We run visitor centres and trade-fair stands, and our own workshop builds the attractions that we tour with. We need a full-size humanoid robot that greets guests, turns to them, waves, takes a small parcel from a counter with both hands and walks off with it. It works indoors, on dry, level floors at 10 to 30 °C, with the public close by.

Guests should see a slim, armoured person with glowing blue accents on head, chest, arms and legs. No drive or loose cable may show. Limbs as thick as an industrial robot's would spoil the effect, so we limit their width.

Hosts are not technicians. They need one stop button within reach on the robot's back. Pressing it must take power from every drive, and only a separate control may start the robot again. The robot must then hold its pose. Our technicians lift it with a gantry, remove covers to reach the drives, and exchange the battery between shows.

| Need | Target or limit |
|---|---|
| Quantity | 20 a year |
| Standing height | 1,550 to 1,900 mm |
| Doorway, limbs hanging straight | 800 mm clear width |
| Width of thigh / calf | at most 175 / 135 mm |
| Width of ankle / wrist | at most 75 / 60 mm |
| Mass with battery | at most 65 kg |
| Payload | 3 kg in each hand, also with the arm stretched out level |
| Reach, shoulder axis to fingertip | at least 650 mm |
| Supply | 48 V battery, 2 h at an average of 320 W |
| Gantry | two M8 eye bolts, 150 mm apart |
| After a stop | every joint holds its position |

---

## What the body has to carry

I plan for 55 kg, plus 3 kg in each hand: 61 kg in all. Three cases set the joints.

- **Arm stretched out level.** The load hangs 285 + 278 + 40 + 45 = 648 mm from the shoulder. That is 3 × 9.81 × 0.648 = 19 N m. I estimate 12 N m more for the arm itself, so about 31 N m.
- **Standing on one leg.** The hips lie 123 mm from the middle. Hip roll then holds 61 × 9.81 × 0.123 = 74 N m.
- **Supporting knee bent 30°.** The thigh leans about 15°, so the lever is 0.42 × sin 15° = 0.109 m, and the knee needs at most 65 N m.

## A skeleton under loose armour

Load-bearing shells would save some metal, but every opened cover would then release a joint. I choose a milled aluminium skeleton with 2.5 mm printed covers that bear no joint's load. Only the hands, the neck stand and the head carrier are printed structure. A limb still stands when its covers are off.

There are thirty body axes: six in each leg, seven in each arm, two in the waist and two in the neck. The three hip axes meet in one point, as do those of the shoulder, which keeps the control simple.

## Two joint modules do most of the work

At 20 robots a year, two repeated sizes are worth building. Ten large modules, 90 mm across, serve hips, knees and waist. Twelve medium ones, 66 mm across, serve shoulders, elbows and ankles. Each joins a bought frameless motor, reducer and brake by turned 6061 housings, and has two encoders and its own driver board.

The hip pitch modules stand back to back. Each has 61 mm from its seat to the robot's middle and takes 56. Its leads take about half of the rest, so the motor can hardly grow. That settles the ratio. The large rotor is 52 mm across with a 14 mm stack, so 2πr²L is 59.5 cm³. At 100:1 and 0.88 efficiency, 71 N m asks 0.81 N m of the motor, or 14 kPa in the air gap. A closed, uncooled motor bears about 16. At 50:1 it would be 27 kPa and overheat. The price is speed: 375°/s means 6,250 rpm, near what 48 V allows.

| Axis | Needs, N m | Rated / peak, N m |
|---|---|---|
| Hip roll, on one leg | 74 | 71 / 140 |
| Knee, bent 30° on one leg | 65 | 71 / 140 |
| Waist roll, one loaded arm out sideways | about 37 | 71 / 140 |
| Shoulder pitch and roll | about 31 | 31 / 70 |
| Elbow | about 14 | 31 / 70 |
| Ankle pitch, weight 100 mm ahead | 60 | 62 / 140 |
| Ankle roll, weight on the shoe's edge | 30 | 38 / 86 |
| Forearm twist, wrist bent | 2.8 | 5 / 12 |
| Wrist pitch | 2.9 | 3.5 / 7 |
| Wrist yaw | 1.5 | 1.8 / 4 |

Hip roll passes its rating only while one leg carries everything, which suits walking but not a long pose. A deep crouch with level thighs would need 61 / 2 × 9.81 × 0.42 = 126 N m at each knee, more than its brake holds. Crouches must therefore end at 81 N m, and these too can only be brief.

## An ankle thinner than its motors

A medium module across the ankle, with disc and covers, would measure 4 + 57 + 6 + 1 + 7 + 7 = 82 mm. The limit is 75, and two axes are needed. So both modules sit in the calf, 112 and 179 mm below the knee. Two 26 mm cranks and two rods work the foot. Together they pitch it; against each other they roll it. A steel cross on hardened 8 mm pins in bronze bushes carries both axes.

The upper crank's boss is 13 mm high and the lower one's 5.5, so that the long rod passes the lower crank. At 70 N m a rod carries 70 / 0.026 = 2.7 kN. Cranks, cross and rods are therefore 42CrMo4.

## A wrist thinner than its motor

The 46 mm servo that would hold the hand is 40 + 5 + 1 + 5 = 51 mm long with its disc. With 6 mm for its leads and 5 for two covers, the wrist would be 62 mm across, over the limit of 60. Instead, a ball screw actuator of 450 N lies in the forearm and turns the wrist through a bronze rod and a 17 mm lever. At ±60° the working arm shrinks to about 8.8 mm. That gives 4.0 N m, or about 3.6 after pin friction.

In the hand, a self-locking worm gearmotor drives each knuckle, and tendons bend the outer finger joints. With 3 kg hooked on four fingers at the end of their first segments, a knuckle needs 3 × 9.81 / 4 × 0.036 = 0.26 N m of its 0.4.

## Metal where the body bends

Links and brackets are milled from 7075-T6, since 20 sets a year pay for no casting tools. The thigh and upper arm links are deep channels that end in the next drive's ring. The knee takes an estimated 50 N m sideways at each step, so its ring is 11 mm thick wherever the shin doesn't sweep it. The waist plate is 13 mm thick, because the whole torso hangs on it in a stoop. Dowels take the torque at hip plates, waist plate, shoulder mounts and feet.

The torso frame's front and back plates, the foot plates and the small links are laser cut. Battery shelf, shoulder deck and torso base are milled, since their edges need threads.

## Armour, lights and the shoulder cap

The covers are PA12, powder printed and painted. Moulds make no sense at this number, and printing allows sunk screw posts inside curved shells. The main half shells are screwed from behind. Light windows are printed resin, each with an LED behind it. The visor is smoked acrylic that passes the depth camera's infrared.

A fixed shoulder cap would block the raised arm. The cap is hinged on the shoulder bracket, and a link from the arm lifts it.

## Power, wiring and the stop

The pack holds 48 × 14 = 672 Wh. One trunk per limb runs from driver to driver through the modules' 10 mm bores, so no lead hangs outside. In bare holes of the end shields and neck bracket, leads could chafe and burn. The motors' leads therefore wear sleeves with a 0.25 mm wall. In the large modules they are 2.5 mm thick with the sleeve, and pass 2.8 mm holes. In the medium ones, brake and cover leave only 2.3 mm, so the leads are 1.5 mm thick, and 2 mm with the sleeve. A nylon bush lines the neck bracket's hole. The stop button opens two contactors in series through a safety relay. The module brakes close, the computers stay on, and only the reset button restores drive power. A chopper burns the energy that braking drives return.

## Building and servicing

1. Build and run in each module on the bench.
2. Bolt hip pitch and waist drives to the pelvis, and close its covers.
3. Build the legs downward, threading each lead before its joint closes, and fit their shells last.
4. Build the torso frame, fit the head, close the torso's shells, put in the lifting posts, then mount the arms.
5. Zero the joints on the gantry, and sweep every joint to find rubbing.

For an exchange of battery, the hatch has four screws and the pack two. The eye bolts screw into two 15 mm posts, which stand on the shoulder deck and end in holes of the back shell. The shell can't slide over them, so they go in after it, close past the head, and come out before it. As the robot can't hang from them meanwhile, it is first laid face down on a padded bench. Their screws are reached from below, through the empty battery bay.

## Check against the brief

- **Height:** met, about 1,726 mm within 1,550 to 1,900.
- **Doorway:** met, about 585 mm of 800 over the shoulder caps.
- **Limb widths:** met; thigh 154 of 175, calf 118 of 135, ankle 67 of 75, wrist 52 of 60 mm.
- **Mass:** 55 kg is an estimate, to be weighed.
- **Payload:** to be tested. With the arm level, the sums put the shoulder right at its rated 31 N m, with no margin, and they rest on an estimate of the arm's own weight. The weighed arm's moment must be worked out before release; above 12 N m, the arm must get lighter or the shoulder drive stronger. The 3 kg need a wrap or hook grip. A fingertip pinch holds much less.
- **Reach:** met, 759 mm against at least 650.
- **Running time:** to be tested; a new pack gives 672 / 320 = 2.1 h, with little reserve. One aged below 640 Wh misses 2 h, so a larger pack is needed.
- **Gantry:** to be tested with a load. The M8 threads are 150 mm apart. Posts of 104 mm would end about 20 mm under the back shell's skin, and the eye bolts would need long shanks, which a slanting sling can bend. The posts are therefore 124 mm long and end level with the skin, so that the collars seat. The slings hang plumb from a spreader bar, as a single M8 screw holds each post's foot. Their middles pass only about 75 - 70 = 5 mm beside the head, so they are 4 mm wire ropes, and the head must face ahead.
- **Stop button:** missed. It sits 1.41 m up on the back and opens both contactors, but the bus's pre-charge is fed from ahead of them, and must be shown to move no joint. The safety relay must cut it too, and after a reset the contactors must close only once the bus is charged, or they could weld.
- **Hidden drives and leads:** to be tested, with every joint swept.
- **Holding after a stop:** missed at neck, forearm twist and wrists, which have no brakes and can sink. These need drives with spring-applied brakes, and room for them. The large brakes hold about 1 × 100 = 100 N m, so knees in a deep crouch, at 126, would sink too. The controller must therefore end crouches with the thighs 40° from upright, at 126 × sin 40° = 81 N m. At the table's loads the other joints hold: large brakes have 100 N m for 74, medium ones 0.45 × 100 = 45 for 31, and an ankle's pair 90 for 60. But a robot stopped in mid-step can still topple. A delayed safety relay must let the computer set the foot down first, and guests must stay 1.41 + 0.76 = 2.2 m from its feet, shoulder height plus reach, while it walks. That misses the brief, which has the public close by; the buyer must be asked whether a barrier will do. Beside a standing robot, the arms can still strike or pinch, so limits for their speed and force must be worked out.
- **Quantity:** the processes suit 20 a year, with some fitting by hand.
- **Tasks:** not shown. Taking a parcel from the counter and walking off with it need arm paths, and balance without force sensors, worked out and then tried.
- **Heat:** not shown; the drives' temperature under closed covers must be worked out for 30 °C.
- **Blue accents:** met, with lit windows on head, chest, arms and legs.

These weak spots remain:

- Strength rests on hand sums until a load test. Fatigue of the skeleton and the printed hands must be worked out first.
- At 20° of ankle roll the rod ends would tilt 23.1°, and they are rated for 22°. As a broken one means a fall, ankle roll ends at 18°, where they tilt about 21°. That leaves only about 1° for overtravel.
- Armour meets before some drives reach their ends, and only the controller stops them there. These joints and ankle roll need mechanical stops.
- The feet have no force sensors.
- Dowels of the large reducers and hand flanges, and the printed knuckle squares, may need fitting.
- Some shells have slivers, which are smoothed before painting.
- Two power-board capacitors lack thermal relief and will be harder to solder.

The model that follows has neither the new stop circuit, with its delayed relay, nor the missing brakes, the larger pack, the crouch limit or the mechanical stops. Its release waits for all of them.

design.py (build123d, millimetres) builds the pieces and their assembly, and ends with product, the parts list, where each made piece names the folder of its shop programs. Its other words: bodies: what moves as one, the first standing still; joins: how the copies of a body hold; joints: a tree, each at 0 in the pose drawn; loops: pins that close a linkage; couples: gears, screws, belts and cables; cables: drawn only; order: each copy with the way it comes from, and how far; show: about six seconds of the product at work; yearly: how many are made in a year; spec: the ratings, loads, sizes and flows of such a product; drives: what moves each axis; tools: tool points with their payload; balances: it walks, flies, swims or balances; tolerances: datums, sizes and fits that matter, by piece. Part 1 of 5:

FILE: design.py
"""A full-size humanoid: joint modules on an aluminium skeleton, under printed armour.

Each link is drawn for the robot's left side (+x), about its own joint, with the limb hanging along -z and its front toward -y.
"""

import math
from collections import defaultdict, namedtuple
from functools import cache

from build123d import *


# ---------------------------------------------------------------- skeleton
HIP = (123, -10, 930)  # where the three hip axes meet
WAIST = (0, -10, 1085)  # where waist roll and yaw meet
SHOULDER = (212, 35, 1405)  # where the three shoulder axes meet
NECK = (0, 15, 1480)  # where neck yaw and pitch meet
KNEE = (0, 12, -420)  # from the hip
ANKLE = (0, -6, -430)  # from the knee
ANKLE_HEIGHT = 89
ELBOW = (0, 4, -285)  # from the shoulder
WRIST = (0, 0, -278)  # from the elbow
HAND = (0, 0, -40)  # wrist yaw axis, from the wrist pitch axis

# The stance, in degrees from the straight limb
HIP_BACK, HIP_OUT, TOE_OUT = 3, 7.7, 20
ARM_BACK, ARM_OUT, ARM_TWIST, ELBOW_BENT, WRIST_BENT = 5, 14.5, 14, 15, 15

# ---------------------------------------------------------------- skin
WALL = 2.5  # printed covers
BOND, PIN_BOND = 0.15, 0.05  # glue lines under plates and round windows, and round pins in printed holes
LINE_WIDTH, LINE_DEPTH = 2.4, 1.1  # panel lines
# Covers that are longer than the printer's chamber are drawn as they lie in it, along a diagonal
TORSO_SLANT, LEG_SLANT = (Axis.Z, 45), (Axis.X, 40)
SLANTS = {"Chest shell": TORSO_SLANT, "Back shell": TORSO_SLANT, "Rib plate": TORSO_SLANT, "*thigh shell": LEG_SLANT, "*shin shell": LEG_SLANT}

# Rows of each body: z, x0, x1, front, back
HEAD_ROWS = [(1498, -30, 30, -70, 34, 2.6), (1525, -46, 46, -78, 56, 2.3), (1555, -61, 61, -82, 84, 2.2), (1590, -71, 71, -84, 108, 2.2),
             (1625, -76, 76, -84, 119, 2.2), (1652, -76, 76, -81, 119, 2.2)]
NECK_ROWS = [(1454, -52, 52, -37, 67, 2), (1468, -57, 57, -42, 72, 2), (1484, -58, 58, -42, 72, 2), (1515, -57, 57, -36, 70, 2), (1550, -56, 56, -34, 70, 2), (1580, -54, 54, -34, 72, 2)]
TORSO_ROWS = [(1022, -118, 118, -136, 104, 2.3), (1070, -118, 118, -136, 106, 2.3), (1110, -118, 118, -135, 108, 2.25), (1150, -122, 122, -134, 108, 2.2),
              (1190, -137, 137, -134, 110, 2.2), (1240, -160, 160, -137, 118, 2.2), (1290, -174, 174, -143, 127, 2.3), (1335, -175, 175, -130, 131, 2.5),
              (1380, -172, 172, -104, 130, 2.7), (1420, -162, 162, -72, 122, 2.8), (1452, -140, 140, -50, 110, 2.8)]
PELVIS_ROWS = [(904, -70, 70, -91, 72, 2.2), (922, -74, 74, -101, 84, 2.2), (945, -84, 84, -111, 95, 2.1), (985, -104, 104, -119, 103, 2.1),
               (1025, -120, 120, -121, 106, 2.05), (1060, -125, 125, -123, 109, 2), (1090, -124, 124, -123, 109, 2)]
HOOD_ROWS = [(-52, -70, 56, -58, 58, 2.5), (-30, -69, 56, -56, 56, 2.7), (-4, -68, 55, -54, 54, 2.9)]  # along the hip pitch axis
COLLAR_ROWS = [(-127, -76, 56, -68, 57, 2), (-95, -78, 56, -68, 57, 2), (-60, -74, 55, -68, 57, 2.1), (-20, -66, 52, -68, 57, 2.2)]
THIGH_ROWS = [(-418, -45, 44, -54, 18, 2.8), (-370, -53, 46, -56, 21, 2.9), (-320, -61, 46, -72, 31, 2.8), (-275, -70, 51, -84, 48, 2.5), (-230, -80, 57, -92, 58, 2.4),
              (-185, -87, 62, -95, 66, 2.3), (-140, -88, 66, -93, 73, 2.3), (-95, -86, 67, -89, 77, 2.3), (-50, -82, 65, -85, 77, 2.3), (0, -74, 61, -83, 78, 2.4),
              (40, -62, 52, -76, 73, 2.4), (84, -52, 29, -52, 52, 2.3)]
SHIN_ROWS = [(-420, -34, 32, -35, 50, 2.5), (-365, -34, 32, -35, 53, 2.6), (-320, -35, 35, -36, 57, 2.6), (-280, -38, 37, -39, 60, 2.6), (-240, -41, 42, -42, 62, 2.6),
             (-200, -48, 48, -46, 64, 2.7), (-160, -55, 55, -49, 67, 2.7), (-120, -58, 60, -51, 70, 2.6), (-85, -58, 60, -52, 65, 2.6), (-50, -55, 53, -54, 40, 2.6),
             (-12, -48, 46, -56, 14, 2.6)]
KNEECAP_ROWS = [(-125, -54, 54, -53, 0, 2.4), (-80, -53, 53, -59, 0, 2.4), (-30, -49, 49, -66, 0, 2.4), (15, -46, 46, -71, 0, 2.4), (50, -47, 46, -72, 0, 2.4), (92, -52, 46, -76, 0, 2.4)]
SHOE_ROWS = [(-38, -33, 33, -84, 0, 2.8), (0, -37, 37, -98, 0, 2.8), (40, -42, 42, -92, 0, 2.5), (80, -48, 48, -68, 0, 2.4), (115, -50, 50, -50, 0, 2.4), (140, -46, 46, -40, 0, 2.4)]  # along the foot
CAP_ROWS = [(-126, -10, 81, -43, 56, 2.6), (-95, -30, 73, -48, 63, 2.6), (-60, -52, 66, -50, 66, 2.8), (-20, -76, 61, -49, 66, 2.8), (14, -96, 55, -47, 63, 2.9)]
SLEEVE_ROWS = [(-118, -46, 38, -40, 54, 2.5), (-90, -45, 38, -39, 53, 2.6), (-60, -42, 38, -38, 52, 2.6), (-25, -39, 37, -37, 51, 2.7)]
ARM_ROWS = [(-283, -38, 38, 0, 44, 2.8), (-250, -41, 36, -8, 48, 2.9), (-215, -44, 36, -23, 52, 2.8), (-180, -48, 38, -37, 52, 2.5), (-158, -48, 39, -40, 47, 2.4),
            (-138, -47, 38, -40, 39, 2.25), (-119, -45, 38, -39, 38, 2.25)]
FOREARM_ROWS = [(-257, -26, 26, -26, 26, 2), (-224, -26, 29, -26, 27, 2.1), (-190, -26, 32, -26, 28, 2.2), (-160, -27, 36, -27, 30, 2.2), (-130, -31, 42, -29, 34, 2.3),
                (-100, -40, 46, -33, 38, 2.4), (-70, -46, 50, -31, 44, 2.6), (-40, -49, 49, -19, 47, 2.8), (-10, -46, 46, -5, 48, 2.8), (16, -43, 44, 4, 46, 2.8)]
CUFF_ROWS = [(-17, -9, 9, -20, 20, 3.5), (-10, -16, 16, -21, 21, 3.2), (2, -23, 23, -23, 23, 2.6), (12, -25, 25, -25, 25, 2.1), (20, -26, 26, -26, 26, 2)]
PALM_ROWS = [(-66, -10, 17, -39, 39, 4), (-50, -14, 19, -40, 40, 3.6), (-28, -19, 21, -39, 37, 3.4), (-6, -21, 21, -35, 25, 3.4), (8, -21, 21, -28, 19, 3.4), (17, -20, 20, -14, 11, 3.4)]

# Outlines of plates, openings and lights, seen from the front (x, z) unless they say side (y, z)
C = "corner"  # marks a corner in an outline; the other points lie on flowing curves
EYE = [(31, 1608, C), (42, 1618), (58, 1626, C), (58, 1616, C), (42, 1603, C)]
VISOR = [(0, 1590), (13, 1594), (17, 1618), (14, 1642), (0, 1647)]
VISOR_PANE = (-83, -80)  # its faces
FACE_LINES = [[(19, 1652), (22, 1666), (33, 1677, C), (43, 1665), (46, 1632)], [(53, 1604), (41, 1595, C), (37, 1576)]]
JAW = [(0, 1528), (27, 1528, C), (49, 1551), (65, 1578), (84, 1612, C), (84, 1480, C)]
UNDER_HEAD = [(-110, 1502, C), (-48, 1502, C), (-18, 1524), (4, 1552), (36, 1566), (140, 1562, C), (140, 1470, C), (-110, 1470, C)]  # side
EAR = [(7, 1600), (14, 1574), (32, 1575), (48, 1606), (42, 1640), (22, 1650), (9, 1634)]  # side
EAR_LIGHT = [(20, 1606), (27, 1591), (36, 1608), (28, 1628)]  # side
NECK_RIBS = [[(20, 1520), (16, 1485), (11, 1458)], [(34, 1530), (30, 1490), (23, 1458)], [(47, 1545), (43, 1500), (36, 1458)]]
BIB = [(0, 1345), (30, 1348), (56, 1366), (71, 1406), (82, 1445), (92, 1500, C)]
NECKLINE = [(0, 1453), (26, 1455), (45, 1462), (56, 1477), (60, 1510, C)]  # the chin dips into it as the head nods
BIB_STUD = (60, 1434)
SHIELD = [(0, 1274), (30, 1275), (50, 1280, C), (88, 1311), (125, 1342), (157, 1370, C), (147, 1400), (134, 1435), (126, 1500, C)]
SHIELD_LINES = [[(14, 1328), (49, 1328, C), (64, 1358)], [(0, 1312), (61, 1312, C), (88, 1350), (104, 1415)], [(14, 1308), (14, 1296, C), (0, 1290)]]
CHEST_LINES = [[(0, 1236), (62, 1243, C), (97, 1266, C), (139, 1282), (162, 1308)], [(108, 1275), (112, 1310, C), (150, 1314, C), (157, 1304)], [(116, 1166), (101, 1143), (90, 1120), (86, 1108)]]
CHEST_LIGHT = [(123, 1387, C), (137, 1393, C), (146, 1372, C), (131, 1352, C), (124, 1358, C)]
CORE_LIGHT = [(0, 1351), (12, 1351, C), (17, 1360, C), (0, 1362)]
CORE_LAMP = [(0, 1325), (9, 1325, C), (13, 1340, C), (0, 1340)]
RIB_PLATE = [(0, 1186), (40, 1191), (83, 1221), (127, 1259), (162, 1292, C), (190, 1292, C), (190, 1140, C), (115, 1140, C), (129, 1184), (148, 1230, C), (127, 1211),
             (106, 1166), (80, 1122), (63, 1072), (42, 1040), (20, 1031), (0, 1030)]
RIB_LINES = [[(-49, 1125), (-25, 1118), (0, 1117), (25, 1118), (49, 1125)], [(-46, 1070), (-37, 1055, C), (37, 1055, C), (46, 1070)]]
RIB_SLOT = [(40, 1068, C), (48, 1066, C), (59, 1081, C), (55, 1087, C)]
WAIST_LINES = [[(82, 30), (75, 5), (67, -23)], [(102, 14), (96, -4), (86, -26)]]  # from the waist's centre
PELVIS_TOP = [(0, 1040), (72, 1042, C), (100, 1066), (140, 1076, C), (140, 1120, C)]
PELVIS_LINES = [[(98, 1058), (82, 1025), (77, 995), (62, 950), (44, 900)], [(120, 1052), (100, 1030), (88, 1004)]]
PELVIS_LIGHT = [(64, 1007, C), (26, 985, C), (26, 954, C), (33, 954, C), (34, 980, C), (65, 998, C)]
THIGH_RIM = [(9, 38, C), (-6, -6), (-30, -40), (-66, -61, C), (-71, -126, C), (-120, -126, C), (-120, 120, C), (9, 120, C)]
THIGH_FLANK = [(-80, 46, C), (-71, 8), (-61, -42), (-36, -84), (0, -96), (45, -80), (90, -30, C), (90, 120, C), (-80, 120, C)]  # side
THIGH_SEAT = [(-120, -126, C), (-52, -126, C), (-30, -70), (10, -40), (90, -36, C), (90, 120, C), (-120, 120, C)]  # from behind
THIGH_INSIDE = [(-59, -100, C), (-59, -170), (-50, -240), (-36, -274), (-12, -281), (22, -258), (50, -200), (58, -100, C)]  # side
THIGH_VENT = [(-2, -372, C), (-4, -346), (8, -322, C), (14, -344)]  # side
THIGH_LIGHT = [(-38, -208, C), (-29, -232), (-29, -262, C), (-37, -236)]  # side
KNEE_ARCH = [(-6, -324), (18, -332), (31, -356), (33, -394, C), (70, -394, C), (70, -440, C), (-70, -440, C), (-70, -394, C), (-45, -394, C), (-43, -356), (-30, -332)]
KNEECAP = [(-6, 86), (16, 79), (27, 56), (28, 0), (29, -70), (20, -105), (-6, -116), (-30, -104), (-39, -68), (-40, 0), (-39, 56), (-28, 79)]
KNEE_PLATE = [(-24, 2, C), (12, 2, C), (13, -90, C), (-6, -97), (-24, -90, C)]
KNEE_SLOT = [(-18, 12, C), (6, 12, C), (6, 24, C), (-18, 24, C)]
KNEE_SEAM = [(-33, -22), (-33, -68), (-25, -98), (-6, -107), (15, -98), (22, -70), (21, -22)]
CALF_LINE = [(-5, -62), (-11, -100), (-21, -138)]  # side
SHIN_LIGHT = [(-30, -144, C), (-22, -166), (-24, -196, C), (-32, -170)]  # side
ANKLE_ARCH = [(-2, -344), (13, -350), (20, -368), (22, -430, C), (-26, -430, C), (-24, -368), (-17, -350)]
TONGUE_RIBS = [[(x, -362), (x, -408)] for x in (-9, 5)]
SHOE_SEAM = -100  # y
SHOE_PLATE = [(-12, 20, C), (-150, 20, C), (-152, -68, C), (-120, -70), (-70, -66, C), (-22, -34, C)]  # side
SHOE_STRIP = [(13, 0, C), (14, -70), (19, -132, C), (42, -150, C), (70, -150, C), (70, 0, C)]  # from above (x, y)
INSTEP = [(0, -92), (12, -90, C), (11, -46, C), (0, -46)]  # from above (x, y)
CAP_EDGE = [(-41.5, 90, C), (-41.5, 38, C), (-30, 37, C), (-17, 24), (-5, -8), (3, -45), (5, -73, C), (36, -92, C), (50, -113, C), (100, -124, C), (100, 90, C)]
ELBOW_PLATE = (-26, 15)  # from x to x, round the front of the elbow
ARM_LIGHT = [(7, -130, C), (16, -150), (21, -188), (20, -222, C), (11, -192), (6, -160)]
ARM_INNER_LIGHT = [(-26, -140, C), (-17, -170), (-10, -208, C), (-23, -178)]  # side
BICEPS_PLATE = [(-10, -198), (4, -203), (12, -224), (15, -254, C), (-33, -254, C), (-31, -224), (-24, -203)]
FOREARM_LINES = [[(-19, -44), (-21, -90, C), (-5, -124, C), (16, -92, C), (15, -44)], [(-17, -128), (-13, -180), (-11, -250)], [(22, -110), (17, -180), (13, -250)]]
FOREARM_LIGHT = [(-8, -54, C), (-10, -80), (-18, -110, C), (-18, -80)]  # side
FOREARM_STRIP = [(-5, -154, C), (-1, -172), (-5, -232, C), (-9, -172)]  # side
HAND_LIGHT = [(-14, 8, C), (-12.5, -12), (-17, -28, C), (-19.3, -12)]  # side

# ---------------------------------------------------------------- drives
# A drive's z = 0 is the shoulder that its mounting ring bears on; its output stands 1 mm proud of the ring, and the body lies behind.
Size = namedtuple("Size", "name d length ring pilot case_circle case_m out_d out_circle out_m count spigot bore disc_d disc dowel groove")
LARGE = Size("Large", 90, 57, 7, 70, 80, 4, 54, 40, 5, 6, 16, 10, 62, 8, 4, 9)
MEDIUM = Size("Medium", 66, 57, 6, 50, 58, 3, 38, 28, 4, 6, 14, 10, 46, 7, 3, 5)
SERVO = Size("Servo", 46, 40, 5, 30, 38, 3, 26, 18, 3, 4, 10, 7, 34, 5, 2, 0)
MINI = Size("Wrist servo", 32, 24, 4, 20, 26, 2, 17, 13, 2.5, 4, 6, 4, 24, 4, 2, 0)
GAP = 1  # between a ring and the disc that turns on it

# Seats of the drives along their axes, from the joint's centre
HIP_SEAT, HIP_ROLL_SEAT, HIP_YAW_SEAT, KNEE_SEAT = -62, 24, -119, 17
WAIST_ROLL_SEAT, WAIST_YAW_SEAT = 45, 62
SHOULDER_SEAT, SHOULDER_ROLL_SEAT, ARM_TWIST_SEAT, ELBOW_SEAT = -48, 27, -105, 22
CALF_SEAT, CALF_LEVELS = 18, (-112, -179)
NECK_YAW_SEAT, NECK_PITCH_SEAT, FOREARM_SEAT, WRIST_SEAT = -42, 15, -96, 7
FRAME_FRONT, FRAME_BACK, FRAME_PLATE = -60, 68, 4  # inner faces of the torso frame's plates
KNEE_EXTRA = 4  # the shin's disc and neck, and the thigh's ring where the shin doesn't sweep it, are so much thicker than others
WAIST_EXTRA = 6  # the waist's plate and bracket carry the whole torso as it stoops, and are so much thicker than others

# Where covers are screwed, all from behind: ties (x, z) join two halves, anchors (x, z, y of the link's face) hold the rear one.
Fixing = namedtuple("Fixing", "mid ties anchors")
HEAD_FIX = Fixing(4, [(-44, 1680), (44, 1680), (-48, 1594), (48, 1594)], [(-14, 1640, 40), (14, 1640, 40)])
NECK_FIX = Fixing(15, [(-40, 1535), (40, 1535)], [(0, 1524, 30), (0, 1548, 30)])
TORSO_FIX = Fixing(14, [(s * x, z) for s in (-1, 1) for x, z in ((85, 1172), (128, 1270), (96, 1446))], [(s * x, z, 72) for s in (-1, 1) for x, z in ((48, 1170), (90, 1376))])
HATCH_FIX = Fixing(14, [], [(s * 93, z, 72) for s in (-1, 1) for z in (1242, 1322)])
WAIST_FIX = Fixing(0, [(-72, 8), (72, 8)], [(-20, 38, 73), (20, 38, 73)])
PELVIS_FIX = Fixing(-8, [(-52, 1010), (52, 1010), (0, 879.5)], [(-16, 984, 48), (16, 984, 48)])
THIGH_FIX = Fixing(-8, [(-14, -172), (44, -165), (-42, -300)], [(14, -170, 31), (14, -225, 31)])
SHIN_FIX = Fixing(2, [(-45, -100), (45, -100), (0, -250), (0, -325)], [(-32, -138, CALF_SEAT + MEDIUM.ring), (0, -288, 3)])
ARM_FIX = Fixing(14, [(-8, -152), (-12, -222)], [(21, -170, 32), (21, -215, 32)])
FOREARM_FIX = Fixing(9, [(-32, -48), (29, -132)], [(32.5, -56, 23), (32.5, -80, 23)])
HOOD_FIX = Fixing(0, [], [(-19, 35, 31), (-39, 34, 31)])
POST_D, BOSS_D, POST_FLOOR, PILOT_D, PILOT_DEPTH, HEAD_ROOM, M3_CLEAR = 9.5, 7, 2.5, 2.3, 13, 6.4, 3.4
WAIST_BALL, WAIST_BAND = 110, (-48, 50)
NECK_HOLE, ARM_HOLE, HIP_ROOM = 138, 112, 88
BARREL_WALL, BARREL_GAP = 2.5, 1.6
NUT_RELIEF, NUT_RELIEF_WALL = (20, 38, -430, -335), 1.5  # (y, y, z, z) where the calf is thinner inside, for the outer rod and its lock nut as the foot rolls
HATCH = [(0, 1214), (92, 1214, C), (101, 1226, C), (101, 1350, C), (0, 1350)]
STOP_BUTTON, RESET_BUTTON, MAIN_SWITCH, CHARGE_SOCKET, PANEL_FACE = (0, 1412), (0, 1186), (-24, 1186), (24, 1186), (126, 112)
LIFTING_POSTS, LIFTING_POST = [(way * 75, 56) for way in (-1, 1)], (15, 124)  # they end level with the back shell's skin, where a gantry's two M8 eye bolts seat on them
FAN_PLACES = [(-52, 1398), (52, 1398)]
CAP_HINGE, CAP_PIN, CAP_CRANK = (-37.5, 44), (-13.5, 42.5), (17.5, -12)  # a link from the arm lifts the shoulder cap out of its way

# ---------------------------------------------------------------- sculpted bodies
FRONT, REAR, WHOLE = -1, 1, 0


def spread(rows, count):
    """Rows at even steps, on curves that pass through the given ones and never overshoot them."""
    steps = [math.hypot(b[0] - a[0], max(abs(v - u) for u, v in zip(a[1:5], b[1:5]))) for a, b in zip(rows, rows[1:])]
    rates = [[(v - u) / h for u, v in zip(a, b)] for a, b, h in zip(rows, rows[1:], steps)]
    slopes = [rates[0], *([2 * p * q / (p + q) if p * q > 0 else 0 for p, q in zip(a, b)] for a, b in zip(rates, rates[1:])), rates[-1]]
    out = []
    for i in range(count):
        s, k = i * sum(steps) / (count - 1), 0
        while k < len(steps) - 1 and s > steps[k]:
            s, k = s - steps[k], k + 1
        t, h = s / steps[k], steps[k]
        out.append([(1 + 2 * t) * (1 - t) ** 2 * a + t * (1 - t) ** 2 * h * p + t * t * (3 - 2 * t) * b + t * t * (t - 1) * h * q
                    for a, b, p, q in zip(rows[k], rows[k + 1], slopes[k], slopes[k + 1])])
    return out


class Form:
    """A smooth body through rows along z, parted at y = mid. below, above: height of a dome on that end. facets: the front is cut in five ridged faces."""

    def __init__(self, rows, mid, count, below=0, above=0, facets=False, at=Plane.XY):
        def dome(row, height):
            z, x0, x1, y0, y1, n = row
            x = (x0 + x1) / 2
            return [(z + height * math.sqrt(1 - f * f), x + (x0 - x) * f, x + (x1 - x) * f, mid + (y0 - mid) * f, mid + (y1 - mid) * f, n)
                    for f in (0.97, 0.9, 0.8, 0.65, 0.5, 0.3, 0.12)] if height else []

        self.rows = spread(dome(rows[0], -below)[::-1] + rows + dome(rows[-1], above), count)
        self.mid, self.facets, self.at, self.domed = mid, facets, at, (below, above)

    def point(self, row, turn, side):
        z, x0, x1, y0, y1, n = row
        c, s = math.cos(turn), math.sin(turn)
        r = (abs(c) ** n + abs(s) ** n) ** (-1 / n)
        return Vector((x0 + x1) / 2 + (x1 - x0) / 2 * r * c, self.mid + ((y0 if side == FRONT else y1) - self.mid) * r * s, z)

    def curves(self, i, depth, side, past):
        """Half of section i, depth under the skin, ending past the parting by so much."""
        last = len(self.rows) - 1
        row, before, after = self.rows[i], self.rows[max(i - 1, 0)], self.rows[min(i + 1, last)]
        ridged = self.facets and side == FRONT
        turns = [math.radians(a) for a in ((0, 20, 40, 57, 74, 90, 106, 123, 140, 160, 180) if ridged else range(0, 181, 18))]
        points = []
        for t in turns:
            round_it = self.point(row, t + 0.02, side) - self.point(row, t - 0.02, side) if 0 < t < 3.14 else Vector(0, side * math.cos(t), 0)
            normal = round_it.cross(self.point(after, t, side) - self.point(before, t, side)).normalized() * side
            points.append(self.point(row, t, side) - normal * depth)
        if i in (0, last):
            way = 1 if i else -1
            level = row[0] - way * depth if self.domed[i > 0] else row[0] + way * depth / 2
            points = [Vector(p.X, p.Y, level) for p in points]
        for k in (0, -1):
            points[k] = Vector(points[k].X, self.mid - side * past, points[k].Z)
        if ridged:
            for k in (3, 5, 7):
                points[k] = points[k] * 0.45 + (points[k - 1] + points[k + 1]) * 0.275
            return [Edge.make_spline(points[k:k + 3], parameters=[0, 1, 2]) for k in range(0, 10, 2)]
        ways = [Vector(0, side * way * (points[k] - points[j]).length, 0) for way, k, j in ((1, 0, 1), (-1, -1, -2))]
        return [Edge.make_spline(points, ways, parameters=list(range(11)), scale=False)]

    @cache
    def solid(self, depth=0, side=WHOLE):
        """The body, or one half of it, depth under the skin. Deeper ones run further past the open ends and the parting."""
        wires = []
        for i in range(len(self.rows)):
            if side:
                edges = self.curves(i, depth, side, depth / 5)
                edges.append(Edge.make_line(edges[-1] @ 1, edges[0] @ 0))
            else:
                edges = self.curves(i, depth, FRONT, 0) + self.curves(i, depth, REAR, 0)
            wires.append(self.at * Wire(edges))
        return Solid.make_loft(wires)


def both(half):
    """An outline that is symmetric about u = 0, from its one half."""
    return half + [(-p[0], *p[1:]) for p in half[::-1] if p[0]]


def flipped(outline):
    return [(-p[0], *p[1:]) for p in outline]


def grown(outline, by):
    """The outline moved outward by so much."""
    points = [Vector(*p[:2]) for p in outline]
    way = math.copysign(1, sum(a.cross(b).Z for a, b in zip(points, points[1:] + points[:1])))
    out = []
    for k, p in enumerate(points):
        a, b = (p - points[k - 1]).normalized(), (points[(k + 1) % len(points)] - p).normalized()
        mitre = (a + b) / max(1 + a.dot(b), 0.3) if C in outline[k] else (a + b).normalized()
        out.append((p.X + way * by * mitre.Y, p.Y - way * by * mitre.X, *outline[k][2:]))
    return out


def sketched(outline):
    """The face inside an outline."""
    corners = [k for k, p in enumerate(outline) if C in p]
    points = [Vector(*p[:2]) for p in outline] * 2
    if not corners:
        return Face(Wire([Edge.make_spline(points[:len(outline)], periodic=True)]))
    runs = [points[a:b + 1] for a, b in zip(corners, corners[1:] + [corners[0] + len(outline)])]
    return Face(Wire([Edge.make_spline(run) if len(run) > 2 else Edge.make_line(*run) for run in runs]))


def prism(outline, axis, start, end, grow=0):
    """An outline drawn out along an axis: (y, z) along x, (x, z) along y, (x, y) along z."""
    plane, way = {"x": (Plane.YZ, 1), "y": (Plane.XZ, -1), "z": (Plane.XY, 1)}[axis]
    face = plane.offset(way * start) * sketched(grown(outline, grow) if grow else outline)
    return Solid.extrude(face, plane.z_dir * way * (end - start))


def corners(*points):
    return [(*p, C) for p in points]


def stroke(line, width=LINE_WIDTH):
    """The outline of a narrow band along a line."""
    points, sides = [Vector(*p[:2]) for p in line], ([], [])
    for k, p in enumerate(points):
        a = (p - points[k - 1] if k else points[1] - p).normalized()
        b = (points[k + 1] - p).normalized() if k < len(points) - 1 else a
        mitre = (a + b) / (1 + a.dot(b)) * width / 2
        mark = (C,) if k in (0, len(points) - 1) else line[k][2:]
        sides[0].append((p.X + mitre.Y, p.Y - mitre.X, *mark))
        sides[1].append((p.X - mitre.Y, p.Y + mitre.X, *mark))
    return sides[0] + sides[1][::-1]


def block(x0, x1, y0, y1, z0, z1):
    return Solid.make_box(x1 - x0, y1 - y0, z1 - z0, Plane((x0, y0, z0)))


def rod(d, axis, start, end, u=0, v=0):
    """A cylinder along an axis, with its centre at (u, v) as for prism."""
    origin = {"x": (start, u, v), "y": (u, start, v), "z": (u, v, start)}[axis]
    way = Vector(*(math.copysign(axis == a, end - start) for a in "xyz"))
    return Solid.make_cylinder(d / 2, abs(end - start), Plane(origin, z_dir=way))


def ball(radius, centre=(0, 0, 0)):
    return Pos(centre) * Rot(0, 0, 100) * Solid.make_sphere(radius)


def cut(*tools):
    add(list(tools), mode=Mode.SUBTRACT)


def keep(tool):
    add(tool, mode=Mode.INTERSECT)


HEAD_FORM = Form(HEAD_ROWS, HEAD_FIX.mid, 22, above=74)
NECK_FORM = Form(NECK_ROWS, NECK_FIX.mid, 9)
TORSO_FORM = Form(TORSO_ROWS, TORSO_FIX.mid, 28, above=44)
PELVIS_FORM = Form(PELVIS_ROWS, PELVIS_FIX.mid, 20, below=32)
HOOD_FORM = Form(HOOD_ROWS, 0, 14, above=55, at=Plane.YZ)
COLLAR_FORM = Form(COLLAR_ROWS, 0, 6)
THIGH_FORM = Form(THIGH_ROWS, THIGH_FIX.mid, 18, facets=True)
SHIN_FORM = Form(SHIN_ROWS, SHIN_FIX.mid, 16, facets=True)
KNEECAP_FORM = Form(KNEECAP_ROWS, -10, 8)
SHOE_FORM = Form(SHOE_ROWS, -10, 22, below=30, above=48, at=Plane((0, 0, -ANKLE_HEIGHT), x_dir=(-1, 0, 0), z_dir=(0, -1, 0)))
CAP_FORM = Form(CAP_ROWS, 8, 18, above=52)
SLEEVE_FORM = Form(SLEEVE_ROWS, 6, 5)
ARM_FORM = Form(ARM_ROWS, ARM_FIX.mid, 12)
FOREARM_FORM = Form(FOREARM_ROWS, FOREARM_FIX.mid, 13)
CUFF_FORM = Form(CUFF_ROWS, 0, 7)
PALM_FORM = Form(PALM_ROWS, -2, 9)

# ---------------------------------------------------------------- the links' frames, left side
hip_frame = Pos(HIP) * Rot(HIP_BACK, 0, 0)
hip_roll_frame = hip_frame * Rot(0, -HIP_OUT, 0)
thigh_frame = hip_roll_frame * Rot(0, 0, TOE_OUT)
shin_frame = thigh_frame * Pos(KNEE)
plumb = (shin_frame.inverse() * Pos(shin_frame.position + Vector(0, 0, 1))).position  # the ankle sets the sole level
ANKLE_PITCH, ANKLE_ROLL = math.degrees(math.atan2(-plumb.Y, plumb.Z)), math.degrees(math.asin(plumb.X))
cross_frame = shin_frame * Pos(ANKLE) * Rot(ANKLE_PITCH, 0, 0)
foot_frame = cross_frame * Rot(0, ANKLE_ROLL, 0)
shoulder_frame = Pos(SHOULDER) * Rot(ARM_BACK, 0, 0)
shoulder_roll_frame = shoulder_frame * Rot(0, -ARM_OUT, 0)
arm_frame = shoulder_roll_frame * Rot(0, 0, ARM_TWIST)
forearm_frame = arm_frame * Pos(ELBOW) * Rot(-ELBOW_BENT, 0, 0)
yoke_frame = forearm_frame * Pos(WRIST)
wrist_frame = yoke_frame * Rot(0, WRIST_BENT, 0)
hand_frame = wrist_frame * Pos(HAND)

LEFT, RIGHT = 1, -1


def mirrored(place, flip):
    """The same place on the right side; flip names the piece's own axis that the mirror turns round."""
    plane = Plane(place)
    origin, x_dir, z_dir = (Vector(-v.X, v.Y, v.Z) for v in (plane.origin, plane.x_dir, plane.z_dir))
    return Location(Plane(origin, x_dir * (-1 if flip == "x" else 1), z_dir * (-1 if flip == "z" else 1)))


WAYS = {"+x": Vector(1, 0, 0), "-x": Vector(-1, 0, 0), "+y": Vector(0, 1, 0), "-y": Vector(0, -1, 0), "+z": Vector(0, 0, 1), "-z": Vector(0, 0, -1)}


def facing(way, x, y, z, across=None):
    """A place whose z points that way, and whose x points across."""
    return Location(Plane((x, y, z), WAYS[across or ("+z" if "z" not in way else "+x")], WAYS[way]))


# ---------------------------------------------------------------- covers: powder-printed PA12, painted
FAR = 200  # beyond any cover


def screw_post(x, z, floor, axis="y", way=1):
    """A sunk tube that takes a screw down to the face at floor: the post, and its holes."""
    seat = floor + way * POST_FLOOR
    return rod(POST_D, axis, floor, way * FAR, x, z), [rod(HEAD_ROOM, axis, seat, way * FAR, x, z), rod(M3_CLEAR, axis, floor - way, seat, x, z)]


def half_shell(skin, room, side, fixing, ribs=()):
    """One half of a cover: bosses in the front half, sunk screw posts in the rear one."""
    if side == FRONT:
        posts = [rod(BOSS_D, "y", fixing.mid + 2, -FAR, x, z) for x, z in fixing.ties]
        holes = [rod(PILOT_D, "y", fixing.mid + 1, fixing.mid - PILOT_DEPTH, x, z) for x, z in fixing.ties]
    else:
        made = [screw_post(*spot) for spot in [(x, z, fixing.mid) for x, z in fixing.ties] + fixing.anchors]
        posts = [rod(POST_D, "y", fixing.mid - 2, FAR, x, z) for x, z in fixing.ties] + [post for post, _ in made[len(fixing.ties):]]
        holes = [hole for _, pair in made for hole in pair]
    add(skin)
    cut(room.cut(*posts, *ribs))
    cut(*holes)


def form_shell(form, side, fixing, ribs=()):
    half_shell(form.solid(0, side), form.solid(WALL, side), side, fixing, ribs)


def layer(form, side, outer, inner, region):
    """What lies in a region between two depths under a body's skin; negative depths stand proud."""
    add(region)
    keep(form.solid(outer, side))
    cut(form.solid(inner, side))


def panel_lines(form, side, lines, level=0):
    for line in lines:
        cut(prism(stroke(line), "y", side * FAR, form.mid + side * 6).cut(form.solid(level + LINE_DEPTH, side)))


def both_ways(lines):
    """Lines and their mirror images; one that starts in the middle runs on through it."""
    return [way for line in lines for way in ([flipped(line)[:0:-1] + line] if line[0][0] == 0 else [flipped(line)[:-1] + line[-2::-1]] if line[-1][0] == 0 else [line, flipped(line)])]


def ahead(outline, grow=0, stop=0):
    """An outline drawn back from the front."""
    return prism(outline, "y", -FAR, stop, grow)


def aside(outline, way, grow=0, stop=0):
    """An outline drawn in from the outer (1) or the inner (-1) side."""
    return prism(outline, "x", way * FAR, way * stop, grow)


# A light: the body that it lies in and which half, its outline, the side that it is seen from (0 for the front), its level under the skin, and its lamp's place
Light = namedtuple("Light", "form side outline way level lamp")
LIGHT_DEPTH, LAMP_SEAT = 6.5, 7
LIGHTS = {
    "eye": Light(HEAD_FORM, FRONT, EYE, 0, 0.3, (45, 1613)),
    "ear light": Light(HEAD_FORM, REAR, EAR_LIGHT, 1, -2, (28, 1608)),
    "chest light": Light(TORSO_FORM, FRONT, CHEST_LIGHT, 0, -4.7, (134, 1374)),
    "core light": Light(TORSO_FORM, FRONT, both(CORE_LIGHT), 0, -7.3, (0, 1356)),
    "core lamp": Light(TORSO_FORM, FRONT, both(CORE_LAMP), 0, -4.7, (0, 1333)),
    "pelvis light": Light(PELVIS_FORM, FRONT, PELVIS_LIGHT, 0, 0.3, (31, 982)),
    "outer shin light": Light(SHIN_FORM, FRONT, SHIN_LIGHT, 1, 0.3, (-27, -168)),
    "inner shin light": Light(SHIN_FORM, FRONT, SHIN_LIGHT, -1, 0.3, (-27, -168)),
    "outer arm light": Light(ARM_FORM, FRONT, ARM_LIGHT, 0, 0.3, (12, -160)),
    "inner arm light": Light(ARM_FORM, FRONT, ARM_INNER_LIGHT, -1, 0.3, (-20, -173)),
    "forearm light": Light(FOREARM_FORM, FRONT, FOREARM_LIGHT, -1, 0.3, (-14, -80)),
    "outer forearm light": Light(FOREARM_FORM, FRONT, FOREARM_STRIP, 1, 0.3, (-5, -170)),
    "hand light": Light(PALM_FORM, FRONT, HAND_LIGHT, 1, 0.3, (-16, -15)),
    "thigh light": Light(THIGH_FORM, FRONT, THIGH_LIGHT, 1, 0.3, (-33, -234)),
}
HIP_LIGHT = Light(THIGH_FORM, WHOLE, None, 1, WALL + BOND, (-30, 73.5))


def opening(name, grow=BOND):
    light = LIGHTS[name]
    return aside(light.outline, light.way, grow, 13) if light.way else ahead(light.outline, grow, light.form.mid + 1)


@cache
def lamp_place(name):
    """Where a light's LED stands, pointing outward."""
    light = LIGHTS.get(name, HIP_LIGHT)
    u, v = light.lamp
    out = Vector(light.way, 0, 0) if light.way else Vector(0, -1, 0)
    start = Vector(0, u, v) if light.way else Vector(u, 0, v)
    skin = max((p for p, _ in light.form.solid(light.level, light.side).find_intersection_points(Axis(start, out))), key=out.dot)
    return Location(Plane(skin - out * LAMP_SEAT, z_dir=out))


def lamp_socket(name):
    cut(*[lamp_place(name) * rod(d, "z", -12, top) for d, top in ((3.1, 5.3), (4.2, 1))])


def light_window(name):
    """A diffusing window, with the socket of its LED."""
    light = LIGHTS[name]
    with BuildPart() as window:
        layer(light.form, light.side, light.level, light.level + LIGHT_DEPTH, opening(name, 0))
        lamp_socket(name)
    return window.part


def other_hand(piece):
    return piece.mirror(Plane.YZ)


def aslant(cover, slant):
    with BuildPart() as piece:
        add(cover.solid().rotate(*slant, transform=True))
    return piece.part


def paired(*tools):
    return [*tools, *map(other_hand, tools)]


@cache
def make_face_shell():
    with BuildPart() as face:
        form_shell(HEAD_FORM, FRONT, HEAD_FIX)
        cut(prism(UNDER_HEAD, "x", -FAR, FAR), ahead(both(VISOR), BOND), *paired(opening("eye")))
        cut(NECK_FORM.solid(-3.6, WHOLE))
        panel_lines(HEAD_FORM, FRONT, both_ways(FACE_LINES))
    return face.part


@cache
def make_visor():
    """The depth camera's window: a flat pane of dark smoked acrylic, which passes infrared and a fifth of the daylight."""
    with BuildPart() as visor:
        add(prism(both(VISOR), "y", *VISOR_PANE))
    return visor.part


@cache
def make_jaw():
    with BuildPart() as jaw:
        layer(HEAD_FORM, FRONT, -2.4, -BOND, ahead(both(JAW), 0, 10).cut(prism(UNDER_HEAD, "x", -FAR, FAR)))
        cut(NECK_FORM.solid(-3.6, WHOLE))
        panel_lines(HEAD_FORM, FRONT, both_ways([[(27, 1532), (26, 1498)]]), -2.4)
    return jaw.part


@cache
def make_skull():
    with BuildPart() as skull:
        form_shell(HEAD_FORM, REAR, HEAD_FIX)
        cut(prism(UNDER_HEAD, "x", -FAR, FAR), *paired(opening("ear light")))
        cut(NECK_FORM.solid(-1, WHOLE))
    return skull.part


@cache
def make_left_ear():
    with BuildPart() as ear:
        layer(HEAD_FORM, REAR, -3.5, -BOND, aside(EAR, 1).cut(opening("ear light")))
    return ear.part


@cache
def make_throat_cover():
    with BuildPart() as throat:
        form_shell(NECK_FORM, FRONT, NECK_FIX)
        for line in both_ways(NECK_RIBS):
            add(ahead(stroke(line, 7), 0, 8).intersect(NECK_FORM.solid(-3, FRONT)).solid().cut(NECK_FORM.solid(1.2, FRONT)))
        cut(block(-FAR, FAR, -FAR, -4, 1560, 1600))
    return throat.part


@cache
def make_nape_cover():
    with BuildPart() as nape:
        form_shell(NECK_FORM, REAR, NECK_FIX)
        panel_lines(NECK_FORM, REAR, both_ways(NECK_RIBS))
    return nape.part


def torso_openings():
    """Neck and arm holes."""
    return [rod(NECK_HOLE, "z", 1425, 1520, 0, NECK[1] + 3), *paired(rod(ARM_HOLE, "x", 134, FAR, *SHOULDER[1:]), rod(ARM_HOLE + 48, "x", 167.5, FAR, *SHOULDER[1:]))]


TORSO_HEM = 1112


@cache
def make_chest_shell():
    with BuildPart() as chest:
        form_shell(TORSO_FORM, FRONT, TORSO_FIX)
        cut(block(-FAR, FAR, -FAR, FAR, 1000, TORSO_HEM), *torso_openings(), *paired(opening("chest light")), opening("core light"), opening("core lamp"))
        cut(ahead(both(NECKLINE), 0, 12))
        panel_lines(TORSO_FORM, FRONT, both_ways(CHEST_LINES))
    return aslant(chest.part, TORSO_SLANT)


@cache
def make_breastplate():
    with BuildPart() as plate:
        layer(TORSO_FORM, FRONT, -5, -BOND, ahead(both(SHIELD), 0, 10).cut(ahead(both(BIB), 1.5, 12), *torso_openings(), *paired(opening("chest light")), opening("core lamp")))
        panel_lines(TORSO_FORM, FRONT, both_ways(SHIELD_LINES), -5)
    return plate.part


@cache
def make_collar_plate():
    with BuildPart() as plate:
        layer(TORSO_FORM, FRONT, -7, -BOND, ahead(both(BIB), 0, -14).cut(torso_openings()[0], ahead(both(NECKLINE)), opening("core light")))
        cut(*paired(rod(8, "y", -FAR, 0, *BIB_STUD).cut(TORSO_FORM.solid(-5, FRONT), rod(4, "y", -FAR, 0, *BIB_STUD))))
    return plate.part


@cache
def make_rib_plate():
    with BuildPart() as plate:
        layer(TORSO_FORM, FRONT, -5.5, -BOND, ahead(both(RIB_PLATE), 0, 12).cut(*paired(ahead(RIB_SLOT))))
        panel_lines(TORSO_FORM, FRONT, RIB_LINES, -5.5)
    return aslant(plate.part, TORSO_SLANT)


PANEL_HOLES = [(STOP_BUTTON, 16.2, 34, PANEL_FACE[0] - 6), (MAIN_SWITCH, 7.2, 18, PANEL_FACE[1] - 8), (CHARGE_SOCKET, 12.2, 20, PANEL_FACE[1] - 8),
               (RESET_BUTTON, 7.2, 16, PANEL_FACE[1] - 8)]  # place, hole, recess, its floor


@cache
def make_back_shell():
    with BuildPart() as back:
        form_shell(TORSO_FORM, REAR, TORSO_FIX, [rod(recess + 5, "y", floor - 3, FAR, *spot) for spot, _, recess, floor in PANEL_HOLES])
        cut(block(-FAR, FAR, -FAR, FAR, 1000, TORSO_HEM), *torso_openings(), prism(both(HATCH), "y", 60, FAR),
            *[rod(recess, "y", floor, FAR, *spot) for spot, _, recess, floor in PANEL_HOLES], *[rod(d, "y", 80, floor, *spot) for spot, d, _, floor in PANEL_HOLES],
            *[block(x - 20, x + 20, 90, FAR, z + k * 8 - 2, z + k * 8 + 2) for x, z in FAN_PLACES for k in range(-2, 3)],  # vents
            *[rod(22, "z", 1440, 1520, x, y) for x, y in LIFTING_POSTS])
    return aslant(back.part, TORSO_SLANT)


@cache
def make_battery_hatch():
    posts = [screw_post(*spot) for spot in HATCH_FIX.anchors]
    with BuildPart() as hatch:
        add(prism(both(HATCH), "y", 60, FAR, 7))
        keep(TORSO_FORM.solid(-WALL - BOND, REAR))
        cut(TORSO_FORM.solid(-BOND, REAR).cut(*[post for post, _ in posts]))
        cut(*[hole for _, holes in posts for hole in holes], *[block(-50, 50, 100, FAR, z, z + 3) for z in range(1228, 1256, 9)])  # air inlets
    return hatch.part


def waist_cover(side):
    """Half of a ball about the waist's centre, so that the torso turns and leans on it."""
    with BuildPart() as cover:
        skin = ball(WAIST_BALL).intersect(block(-FAR, FAR, *sorted((0, side * FAR)), *WAIST_BAND)).solid()
        half_shell(skin, ball(WAIST_BALL - WALL), side, WAIST_FIX)
        if side == FRONT:
            cut(*[ahead(stroke(line)).cut(ball(WAIST_BALL - LINE_DEPTH)) for line in both_ways(WAIST_LINES)])
    return cover.part


@cache
def make_front_waist_cover():
    return waist_cover(FRONT)


@cache
def make_rear_waist_cover():
    return waist_cover(REAR)


def pelvis_shell(side):
    x, y, z = HIP
    face = x + HIP_SEAT + LARGE.ring + GAP / 2
    with BuildPart() as shell:
        form_shell(PELVIS_FORM, side, PELVIS_FIX)
        cut(ahead(both(PELVIS_TOP), 0, FAR) if side == FRONT else block(-FAR, FAR, -FAR, FAR, PELVIS_TOP[3][1], 1120),
            *paired(rod(2 * HIP_ROOM - 14, "x", face, FAR, y, z), rod(LARGE.d + 2, "x", 20, face + 1, y, z)))
        cut(*paired(ball(HIP_ROOM + 3, HIP).intersect(block(face + 2, FAR, -FAR, FAR, z, z + FAR)).solid()))
        if side == FRONT:
            cut(*paired(opening("pelvis light")))
        panel_lines(PELVIS_FORM, side, both_ways(PELVIS_LINES))
    return shell.part


@cache
def make_front_pelvis_shell():
    return pelvis_shell(FRONT)


@cache
def make_rear_pelvis_shell():
    return pelvis_shell(REAR)


@cache
def make_left_hip_hood():
    with BuildPart() as hood:
        half_shell(HOOD_FORM.solid(0), HOOD_FORM.solid(WALL), REAR, HOOD_FIX)
        cut(block(-FAR, FAR, -FAR, FAR, -FAR, -36), block(-FAR, FAR, 36, FAR, -FAR, -8), Rot(0, 0, TOE_OUT + 6) * block(18, FAR, -FAR, FAR, -FAR, FAR),
            Rot(0, 0, -30) * block(46, FAR, -FAR, FAR, -FAR, FAR))  # room for the thigh to turn
        for x in (-34, -12):
            cut(block(x, x + LINE_WIDTH, -FAR, 30, -FAR, FAR).cut(HOOD_FORM.solid(LINE_DEPTH)))
    return hood.part


def sleeve_places(size, seat):
    """The two screws that hold a sleeve to the rim of a ring, between the drive's bolts."""
    return [Pos(0, 0, seat - size.ring / 2) * Rot(0, 0, turn) * facing("+x", size.d / 2, 0, 0) for turn in (-30, 210)]


def sleeve(form, size, seat, top):
    """A tube round a twist drive, screwed to the rim of its ring from both sides."""
    post, holes = screw_post(0, 0, 0, "z")
    add(form.solid(0))
    cut(form.solid(WALL).cut(*[place * post for place in sleeve_places(size, seat)]))
    cut(*[place * hole for place in sleeve_places(size, seat) for hole in holes], top, rod(size.d + 3, "z", seat - size.ring - GAP / 2, -FAR))


@cache
def make_left_hip_collar():
    with BuildPart() as collar:
        sleeve(COLLAR_FORM, LARGE, HIP_YAW_SEAT, rod(132, "y", -FAR, FAR))
        cut(block(-41, 41, 20, FAR, -FAR, 0))  # open behind, for the roll link
        cut(prism(corners((-36, 0), (-36, -56), (-84, -100), (-84, 0)), "y", -FAR, FAR))  # scooped on the inside, so that the leg swings under the body
    return collar.part


def barrel_room(size, centre=(0, 0, 0)):
    return rod(size.d + 2 * (0.5 + BARREL_WALL + BARREL_GAP), "x", -FAR, FAR, *centre[1:])


def thigh_shell(side):
    with BuildPart() as shell:
        form_shell(THIGH_FORM, side, THIGH_FIX)
        cut(prism(THIGH_RIM, "y", -FAR, FAR))
        cut(aside(THIGH_FLANK, 1, 0, 8), aside(THIGH_INSIDE, -1, 0, 20), barrel_room(LARGE, KNEE))
        if side == FRONT:
            cut(ahead(KNEE_ARCH), opening("thigh light"))
        else:
            cut(prism(THIGH_SEAT, "y", -FAR, FAR), block(-FAR, FAR, -FAR, FAR, -440, -388))
            cut(aside(THIGH_VENT, -1, 0, 20).cut(THIGH_FORM.solid(LINE_DEPTH, REAR)))
    return shell.part


@cache
def make_left_thigh_shell():
    return aslant(thigh_shell(FRONT), LEG_SLANT)


@cache
def make_left_hamstring_shell():
    return thigh_shell(REAR)


UNDERLAY = WALL + BOND + 1.8  # black panels are bonded under the silver shells


@cache
def make_left_inner_thigh_panel():
    with BuildPart() as panel:
        layer(THIGH_FORM, WHOLE, WALL + BOND, UNDERLAY, aside(THIGH_INSIDE, -1, 7, 44).cut(block(-FAR, FAR, -FAR, FAR, -128.5, 0)))
    return panel.part


HIP_RING = (77, 82)  # radii of the hip light about the pitch axis

def hip_light_room(grow):
    with BuildPart() as ring:
        add(rod(2 * (HIP_RING[1] + grow), "x", -2 - grow, FAR))
        cut(rod(2 * (HIP_RING[0] - grow), "x", -FAR, FAR), block(-FAR, FAR, -FAR, FAR, -FAR, 8 - grow), block(-FAR, 16, 0, FAR, -FAR, FAR),
            block(-FAR, FAR, 0, FAR, -FAR, 60 - grow))  # square rear end
    return ring.part


@cache
def make_left_hip_plate_cover():
    with BuildPart() as fin:
        region = aside(THIGH_FLANK, 1, 8, 16).cut(block(-FAR, FAR, -FAR, FAR, 8 - BOND, FAR)).fuse(rod(2 * (HIP_RING[0] - BOND), "x", 16, FAR))
        layer(THIGH_FORM, WHOLE, WALL + BOND, UNDERLAY, region)
    return fin.part


@cache
def make_left_hip_light():
    with BuildPart() as light:
        layer(THIGH_FORM, WHOLE, HIP_LIGHT.level, HIP_LIGHT.level + 5, hip_light_room(0))
        lamp_socket("hip light")
    return light.part


BARREL_LUGS = {LARGE: (6, [(-34, 50), (-10, 57)]), MEDIUM: (17, [(2, 43), (20, 40)])}  # the link's face, and the screws (y, z) from the axis


def joint_barrel(size, seat):
    """A cup over a knee or elbow drive, screwed to the link above it."""
    face, screws = BARREL_LUGS[size]
    radius, end = size.d / 2 + 0.5 + BARREL_WALL, seat - size.length - 4
    with BuildPart() as barrel:
        with BuildSketch(Plane.XY) as section:
            Polygon((end, 0), (end, radius), (seat - 0.5, radius), (seat - 0.5, radius - BARREL_WALL), (end + 12, radius - BARREL_WALL), (end + 2, radius - 8), (end + 2, 0), align=None)
            fillet(section.vertices().sort_by_distance((end, radius, 0))[0], 13)
        revolve(axis=Axis.X)
        for y, z in screws:
            add(block(face - POST_FLOOR, face, y - 4, y + 4, 20, z + 4).cut(rod(2 * radius - 2, "x", -FAR, FAR), rod(M3_CLEAR, "x", -FAR, FAR, y, z)))
        cut(block(end + 2, end + 14, -16, 16, 20, FAR))  # the plugs go in here
        cut(rod(size.d * 0.6, "x", end - 1, end + LINE_DEPTH).cut(rod(size.d * 0.6 - 2 * LINE_WIDTH, "x", -FAR, FAR)))
    return barrel.part


@cache
def make_left_knee_barrel():
    return joint_barrel(LARGE, KNEE_SEAT)


@cache
def make_left_elbow_barrel():
    return joint_barrel(MEDIUM, ELBOW_SEAT)


@cache
def make_left_elbow_plate():
    radius = MEDIUM.d / 2 + 0.5 + BARREL_WALL + BOND
    with BuildPart() as plate:
        add(rod(2 * radius + 1.6, "x", *ELBOW_PLATE))
        cut(rod(2 * radius, "x", -FAR, FAR))
        keep(block(-FAR, FAR, -FAR, -6, -FAR, FAR))
    return plate.part


def disc_screws(size):
    """Where a joint's cap is screwed to the link below it: (y, z) from the axis."""
    return [(-15, -33), (13, -33)] if size == LARGE else [(-4.8, -23.5), (14, -23)]


def joint_disc(size, seat, height, neck):
    """A dished cap over the link's disc at a knee or elbow, notched where the link leaves."""
    radius, rim, face = size.d / 2 + 0.5 + BARREL_WALL, seat + size.ring + GAP / 2, seat + size.ring + GAP + size.disc
    with BuildPart() as disc:
        with BuildSketch(Plane.XY):
            with BuildLine():
                Spline((face + height, 0), (face + height - 2, radius - 12), (face - 1, radius - 2), (rim, radius), tangents=((0, 1), (-1, 0)))
                Polyline((rim, radius), (rim, radius - 3), (face, radius - 7), (face, 0), (face + height, 0))
            make_face()
        revolve(axis=Axis.X)
        cut(block(0, face, *neck, -FAR, 0), *[hole for spot in disc_screws(size) for hole in screw_post(*spot, face, "x")[1]])
    return disc.part


@cache
def make_left_knee_disc():
    return joint_disc(LARGE, KNEE_SEAT + KNEE_EXTRA, 7, (-29, 28))


@cache
def make_left_elbow_disc():
    return joint_disc(MEDIUM, ELBOW_SEAT, 9, (-18, 24))


@cache
def make_left_shin_shell():
    with BuildPart() as shell:
        form_shell(SHIN_FORM, FRONT, SHIN_FIX)
        cut(barrel_room(LARGE), ahead(ANKLE_ARCH), opening("outer shin light"), opening("inner shin light"), rod(38, "x", -FAR, FAR, *ANKLE[1:]))
        for way in (-1, 1):
            cut(aside(stroke(CALF_LINE), way, 0, 30).cut(SHIN_FORM.solid(LINE_DEPTH, FRONT)))
    return aslant(shell.part, LEG_SLANT)


@cache
def make_left_calf_shell():
    with BuildPart() as shell:
        form_shell(SHIN_FORM, REAR, SHIN_FIX)
        cut(barrel_room(LARGE), rod(38, "x", -FAR, FAR, *ANKLE[1:]), prism(corners((14, -424), (60, -388), (60, -424)), "x", -FAR, FAR), block(-FAR, FAR, 10, FAR, -50, 0))
        cut(block(0, FAR, *NUT_RELIEF).intersect(SHIN_FORM.solid(NUT_RELIEF_WALL, REAR)).solid())
    return shell.part


@cache
def make_left_ankle_tongue():
    with BuildPart() as tongue:
        layer(SHIN_FORM, FRONT, WALL + BOND, UNDERLAY, ahead(ANKLE_ARCH, 5, -8).cut(block(-FAR, FAR, -FAR, FAR, -500, -410)))
        for line in TONGUE_RIBS:
            add(ahead(stroke(line, 3), 0, -8).intersect(SHIN_FORM.solid(1.2, FRONT)).solid().cut(SHIN_FORM.solid(WALL + 1, FRONT)))
    return tongue.part


@cache
def make_left_kneecap():
    with BuildPart() as cap:
        add(ahead(KNEECAP).cut(ahead(KNEE_SLOT)))
        keep(KNEECAP_FORM.solid(0, FRONT))
        cut(KNEECAP_FORM.solid(4, FRONT).cut(block(-FAR, FAR, -FAR, FAR, -FAR, SHIN_ROWS[-1][0] - 2)))
        cut(SHIN_FORM.solid(-BOND, FRONT), barrel_room(LARGE))
        cut(ahead(KNEE_PLATE, BOND).cut(KNEECAP_FORM.solid(1.2, FRONT)))
        panel_lines(KNEECAP_FORM, FRONT, [KNEE_SEAM])
    return cap.part


@cache
def make_left_knee_plate():
    with BuildPart() as plate:
        layer(KNEECAP_FORM, FRONT, -0.6, 1.2 - BOND, ahead(KNEE_PLATE))
    return plate.part


SOLE, FOOT_PLATE = 4, 6
SHOE_SCREWS = [(s * x, y) for s in (-1, 1) for x, y in ((30, -112), (16, 52))]
SHOE_FLOOR = SOLE + FOOT_PLATE - ANKLE_HEIGHT


def ankle_room():
    return [ball(39), block(-25, 25, -32, 46, -60, 40), block(-30, 30, -44, 0, -4, 40)]


@cache
def make_shoe():
    with BuildPart() as shoe:
        add(SHOE_FORM.solid(0, FRONT))
        cut(SHOE_FORM.solid(WALL, FRONT).cut(*[rod(BOSS_D, "z", -FAR, 20, x, y) for x, y in SHOE_SCREWS]))
        cut(*[rod(PILOT_D, "z", -FAR, SHOE_FLOOR + PILOT_DEPTH - 3, x, y) for x, y in SHOE_SCREWS])
        for tool in ankle_room():
            cut(tool)
    return shoe.part


@cache
def make_left_shoe_plate():
    with BuildPart() as plate:
        layer(SHOE_FORM, FRONT, -2, -BOND, aside(SHOE_PLATE, 1).intersect(prism(SHOE_STRIP, "z", -FAR, FAR)).solid().cut(*ankle_room()))
        cut(block(0, FAR, SHOE_SEAM, SHOE_SEAM + LINE_WIDTH, -FAR, FAR).cut(SHOE_FORM.solid(-1.3, FRONT)))
    return plate.part


@cache
def make_instep_plate():
    with BuildPart() as plate:
        layer(SHOE_FORM, FRONT, -3, -BOND, prism(both(INSTEP), "z", -70, 30))
    return plate.part


@cache
def make_ankle_cap():
    with BuildPart() as cap:
        Cylinder(15, 15, align=(Align.CENTER, Align.CENTER, Align.MIN))
        fillet(cap.edges().sort_by(Axis.Z)[-1], 6)
        cut(rod(11, "z", 0, 3), rod(9, "z", 14, 15))
    return cap.part


CAP_LUG, CAP_LINK_FACE = (-4, SHOULDER_ROLL_SEAT + MEDIUM.ring), SHOULDER_ROLL_SEAT + MEDIUM.ring + GAP + 10  # y of the hinge lug, and of the lifting link


@cache
def make_left_shoulder_cap():
    x, z = CAP_HINGE
    lugs = [block(x - 7, x + 5, y, y + 7, z - 4.5, FAR) for y in (CAP_LUG[0] - 7.3, CAP_LUG[1] + 0.3)]
    boss = block(CAP_PIN[0] - 4.5, CAP_PIN[0] + 4.5, CAP_LINK_FACE + 3.4, FAR, CAP_PIN[1] - 4.5, FAR)
    with BuildPart() as cap:
        add(CAP_FORM.solid(0))
        cut(CAP_FORM.solid(WALL).cut(*lugs, boss))
        keep(prism(CAP_EDGE, "y", -FAR, FAR))
        cut(rod(4 + PIN_BOND, "y", CAP_LUG[0] - 10, FAR, x, z), rod(4 + PIN_BOND, "y", CAP_LINK_FACE, FAR, *CAP_PIN))
    return cap.part


@cache
def make_left_shoulder_sleeve():
    with BuildPart() as cover:
        sleeve(SLEEVE_FORM, MEDIUM, ARM_TWIST_SEAT, rod(100, "y", -FAR, FAR))
    return cover.part


def arm_shell(side):
    with BuildPart() as shell:
        form_shell(ARM_FORM, side, ARM_FIX)
        cut(barrel_room(MEDIUM, ELBOW))
        if side == FRONT:
            cut(opening("outer arm light"), opening("inner arm light"))
        else:
            cut(block(-FAR, FAR, -FAR, FAR, -300, -272))
    return shell.part


@cache
def make_left_biceps_shell():
    return arm_shell(FRONT)


@cache
def make_left_triceps_shell():
    return arm_shell(REAR)


@cache
def make_left_biceps_plate():
    with BuildPart() as plate:
        layer(ARM_FORM, FRONT, -1.6, -BOND, ahead(BICEPS_PLATE, 0, 12).cut(barrel_room(MEDIUM, ELBOW)))
    return plate.part


def forearm_shell(side):
    with BuildPart() as shell:
        form_shell(FOREARM_FORM, side, FOREARM_FIX)
        cut(barrel_room(MEDIUM))
        if side == FRONT:
            cut(opening("forearm light"), opening("outer forearm light"))
            panel_lines(FOREARM_FORM, FRONT, FOREARM_LINES)
        else:
            cut(block(-FAR, FAR, -FAR, FAR, 8, FAR))
    return shell.part


@cache
def make_left_forearm_shell():
    return forearm_shell(FRONT)


@cache
def make_left_forearm_back():
    return forearm_shell(REAR)


@cache
def make_left_eye():
    return light_window("eye")


@cache
def make_left_ear_light():
    return light_window("ear light")


@cache
def make_left_chest_light():
    return light_window("chest light")


@cache
def make_left_pelvis_light():
    return light_window("pelvis light")


@cache
def make_left_outer_shin_light():
    return light_window("outer shin light")


@cache
def make_left_inner_shin_light():
    return light_window("inner shin light")


@cache
def make_left_outer_arm_light():
    return light_window("outer arm light")


@cache
def make_left_inner_arm_light():
    return light_window("inner arm light")


@cache
def make_left_forearm_light():
    return light_window("forearm light")


@cache
def make_left_outer_forearm_light():
    """Hollowed for the wrist yoke, which turns under it."""
    with BuildPart() as window:
        add(light_window("outer forearm light"))
        cut(rod(44, "z", WRIST[2], 0))
    return window.part


@cache
def make_left_hand_light():
    with BuildPart() as window:
        add(light_window("hand light"))
        cut(SWING_MOTOR * motor_pocket(0.8))
    return window.part


@cache
def make_left_thigh_light():
    return light_window("thigh light")


@cache
def make_core_light():
    return light_window("core light")


@cache
def make_core_lamp():
    return light_window("core lamp")
